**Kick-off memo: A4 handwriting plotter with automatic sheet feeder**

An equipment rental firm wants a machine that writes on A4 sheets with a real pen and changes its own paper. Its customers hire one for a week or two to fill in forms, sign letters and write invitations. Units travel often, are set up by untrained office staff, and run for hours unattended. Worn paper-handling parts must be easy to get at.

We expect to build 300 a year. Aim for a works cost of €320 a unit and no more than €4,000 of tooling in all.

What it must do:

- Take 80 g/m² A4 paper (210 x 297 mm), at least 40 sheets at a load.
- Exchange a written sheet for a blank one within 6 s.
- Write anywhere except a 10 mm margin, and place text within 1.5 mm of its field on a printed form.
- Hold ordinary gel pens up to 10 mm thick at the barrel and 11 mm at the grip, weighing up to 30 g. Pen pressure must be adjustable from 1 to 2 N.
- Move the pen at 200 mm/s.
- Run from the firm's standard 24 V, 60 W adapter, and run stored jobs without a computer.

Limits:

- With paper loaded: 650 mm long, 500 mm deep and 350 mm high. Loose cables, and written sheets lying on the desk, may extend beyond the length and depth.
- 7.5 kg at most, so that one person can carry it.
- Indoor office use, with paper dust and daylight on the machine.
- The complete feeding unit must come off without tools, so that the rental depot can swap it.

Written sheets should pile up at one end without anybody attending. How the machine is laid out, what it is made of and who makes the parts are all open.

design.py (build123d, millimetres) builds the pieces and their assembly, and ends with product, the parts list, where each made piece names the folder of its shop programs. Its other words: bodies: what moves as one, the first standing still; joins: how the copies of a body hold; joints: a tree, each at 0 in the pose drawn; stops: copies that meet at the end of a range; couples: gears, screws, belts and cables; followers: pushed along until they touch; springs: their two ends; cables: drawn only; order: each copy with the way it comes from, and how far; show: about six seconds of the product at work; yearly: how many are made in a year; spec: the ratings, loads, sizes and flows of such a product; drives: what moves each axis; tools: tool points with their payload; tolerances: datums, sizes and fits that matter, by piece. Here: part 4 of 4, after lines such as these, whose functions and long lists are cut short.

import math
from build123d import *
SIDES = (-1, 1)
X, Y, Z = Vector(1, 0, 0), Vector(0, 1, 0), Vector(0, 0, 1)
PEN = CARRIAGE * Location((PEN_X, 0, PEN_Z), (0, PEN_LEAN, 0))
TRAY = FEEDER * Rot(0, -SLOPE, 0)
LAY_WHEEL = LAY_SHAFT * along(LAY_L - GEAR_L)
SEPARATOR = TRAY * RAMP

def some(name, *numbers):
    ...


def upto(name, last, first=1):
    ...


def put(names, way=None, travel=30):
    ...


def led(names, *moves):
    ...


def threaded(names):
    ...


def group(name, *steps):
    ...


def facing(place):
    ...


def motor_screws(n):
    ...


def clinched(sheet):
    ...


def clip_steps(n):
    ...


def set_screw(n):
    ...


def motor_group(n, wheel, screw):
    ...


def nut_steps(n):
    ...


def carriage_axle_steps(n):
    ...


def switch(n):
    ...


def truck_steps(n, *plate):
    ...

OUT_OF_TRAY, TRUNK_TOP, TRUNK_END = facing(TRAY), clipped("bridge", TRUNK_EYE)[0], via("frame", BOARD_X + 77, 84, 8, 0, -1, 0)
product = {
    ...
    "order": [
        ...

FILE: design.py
        put(some("Shaft pulley", 1, 3), -Y, 20), put("Shaft pulley-2", Y, 20), *map(set_screw, (5, 6, 7)),
        motor_group(5, "Motor pulley-4", 4), group("roller drive", put("Roller motor plate-1"), put("@motor 5", Y), put(motor_screws(5), -Y)), put("@roller drive", Y), put(upto("Tension screw", 2), Y),
        group("idler", put("Idler plate-1"), put("Idler screw-1", Y), put("Idler shim-1", -Y), *[put([f"Idler inner ring-{n}", f"Idler-{n}"], -Y) for n in (1, 2)], put("Idler shim-2", -Y), put("Idler nut-1", -Y)),
        put("@idler", -Y), put(some("Tension screw", 3, 4), -Y),
        threaded(["Motor belt-1", "Link belt-1"]),  # endless: each slides onto the shafts together with its pulleys

        motor_group(3, "Motor pulley-3", 3), motor_group(4, "Pinion-1", 12),
        group("lift", put("Lift plate-1"), put(["Rack-1", "Lift buffer-1"], -X), put([*upto("Rack screw", 2), "Buffer screw-1"], X), put(upto("Rack dowel", 2), X)),
        group("pen plate", *clinched("Pen plate-1")),
        group("front", *clinched("Carriage-1"), put("Guide rail-1", X), put(upto("Guide rail screw", 4), X), put("Guide block-1", Z, 40), put("Guide block-2", -Z, 60),
              put(switch(4), X), put(some("Switch screw", 7, 8), X), put(some("Switch nut", 3, 4), -X), led("@lift", Z * -20, Y * 60), put(upto("Block screw", 4), X)),
        group("carriage", put("Carriage back-1"), put("Clip nut-4", X), put("@motor 3", -X), put("@motor 4", -X), put(upto("Motor screw", 16, 9), X),
              *[step for n in range(9, 13) for step in carriage_axle_steps(n)], put("@front", X), *[step for n in range(9, 13) for step in nut_steps(n)],
              put("@pen plate", X), put(upto("Block screw", 8, 5), X), put("Hanger nut-1", X), put("Pen spring-1", X), put("Hanger screw-1", Z, 70), put("Hanger nut-2", -Z, 40),
              put("Pen holder-1", X), put(upto("Holder screw", 2), X, 40), *clip_steps(4)),
        *truck_steps(1, put("Near bridge plate-1")), *truck_steps(2, put("Far bridge plate-1"), put(some("Clip nut", 2, 3), -Y)),
        group("gantry", put("Beam-1"), put("@carriage", Y, 210), put(some("Slot nut", 5, 7), -Y, 40), put(some("Slot nut", 6, 8), Y, 70), threaded(["Y belt-1", "Y belt loop-1"]), put(upto("Belt clamp screw", 6, 5), Z),
              put(["Switch bracket-1", "Stop plate-1"], -Z), put(upto("Stop screw", 2), -Z), put(switch(2), -Z), put(upto("Switch washer", 2), -Z), put(some("Switch screw", 3, 4), -Z),
              put("@truck 1", -Y), put("@truck 2", Y), put(some("Beam screw", 1, 2), -Y), put(some("Beam screw", 3, 4), Y),
              put(switch(1), Y), put(some("Switch screw", 1, 2), Y), put(upto("Switch nut", 2), -Y), *clip_steps(2), *clip_steps(3),
              put(upto("Rail", 2), X, 110), put(some("Slot nut", 1, 3, 11), -X, 60), put(some("Slot nut", 2, 4, 9, 10), X),
              put("Switch bracket-2", Y), put("Switch bracket screw-1", Y),
              *[put(f"{name}-{n}", Y * -s) for n, s in enumerate(SIDES, 1) for name in ("Clamp bracket", "Bracket screw")],
              *[threaded([f"X belt-{n}", f"X belt loop-{n}"]) for n in (1, 2)], put(upto("Belt clamp screw", 4), Z)),
        put("@gantry", Z, 90), put(upto("Frame screw", 4), -X), put(upto("Frame screw", 8, 5), X), *clip_steps(1),
        put(switch(3), -Z), put(some("Switch washer", 3, 4), Y, 12), put(some("Switch screw", 5, 6), Y, 12),

        group("pick shaft", put("Pick shaft-1"), put("Pick tyre-1", -Y, 70), put("Idle collar-1", -Y, 60), put("Release cam-1", -Y), put("Release cam-2", Y), put("Pick gear-1", -Y)),
        group("stack plate", put("Stack plate-1"), put("Spring post-1", OUT_OF_TRAY), put("Near guide-1", Y), put(upto("Paper guide screw", 2), -Y), put("Paper guide-1", -Y), put(upto("Paper guide screw", 4, 3), Y)),
        group("lay shaft", put("Lay shaft-1"), put("Pinion-3", Y), set_screw(14)),
        group("gear side", put("Near cheek-1"), put(["Pick bush-1", "Lay bush-1"], Y), put("Lay bush-2", -Y), put("@lay shaft", Y, 40)),
        group("far side", put("Far cheek-1"), put("Pick bush-2", -Y), put("Optical sensor-2", Y)),

        motor_group(6, "Pinion-2", 13), group("feed drive", put("Feed motor plate-1"), put("@motor 6", -Y), put(motor_screws(6), Y)),
        group("separator", put("Separator lever-1"), put("Separator-1", facing(SEPARATOR))),
        group("feeder", *clinched("Tray-1"), put("Bank-1", -Plane(TRAY).x_dir), put(upto("Bank screw", 4), OUT_OF_TRAY), put("Paper support-1", OUT_OF_TRAY), put(upto("Support screw", 4), -OUT_OF_TRAY),
              put("Separator spring-1", facing(SEPARATOR)), put("@separator", facing(SEPARATOR)), put("Separator pin-1", -Y, 35),
              put("@pick shaft", facing(SEPARATOR), 50), put("@gear side", -Y), put([*upto("Tray screw", 2), "Bank screw-5"], -Y), put("@far side", Y), put([*upto("Tray screw", 4, 3), "Bank screw-6"], Y),
              put("@stack plate", Plane(TRAY).x_dir, 280), put("Pivot pin-1", -Y), put("Pivot pin-2", Y),
              *[put(c, -OUT_OF_TRAY) for c in ("Stack spring-1", "Spring cap-1", upto("Spring cap screw", 2))],
              put("Lay gear-1", -Y), put("Lay gear pin-1", Plane(LAY_WHEEL).y_dir, 10), put("@feed drive", -Y), put(upto("Post screw", 2), -Y, 40),
              put("Feeder base-1", -Z), put(upto("Base screw", 4), -Z)),
        put("@feeder", X, 40), put(upto("Feeder thumb screw", 2), Z),
        put(["Pen-1", "Pen grip-1", "Pen plug-1"], facing(PEN), 70), put("Pen thumb screw-1", X), put("Paper stack-1", Plane(TRAY).x_dir, 260), put("Sheet-1", -X, 350)],
    "show": [
        {"move": {"X": 140, "Y": -40}, "seconds": 0.8}, {"move": {"Z": -21.5}, "seconds": 0.3},
        {"move": {"X": 165, "Y": -100}, "seconds": 0.4}, {"move": {"X": 190, "Y": -40}, "seconds": 0.4}, {"move": {"X": 215, "Y": -120}, "seconds": 0.5},
        {"move": {"Z": 0}, "seconds": 0.3}, {"move": {"X": 0, "Y": 0, "rollers": 1120}, "seconds": 2, "steady": True},
        {"move": {"pick": 360, "rollers": 1500}, "seconds": 1, "steady": True}, {"move": {"rollers": 2570}, "seconds": 1.9, "steady": True}],
    "spec": {"grams": 6100, "volts": 24, "watts": 60}}
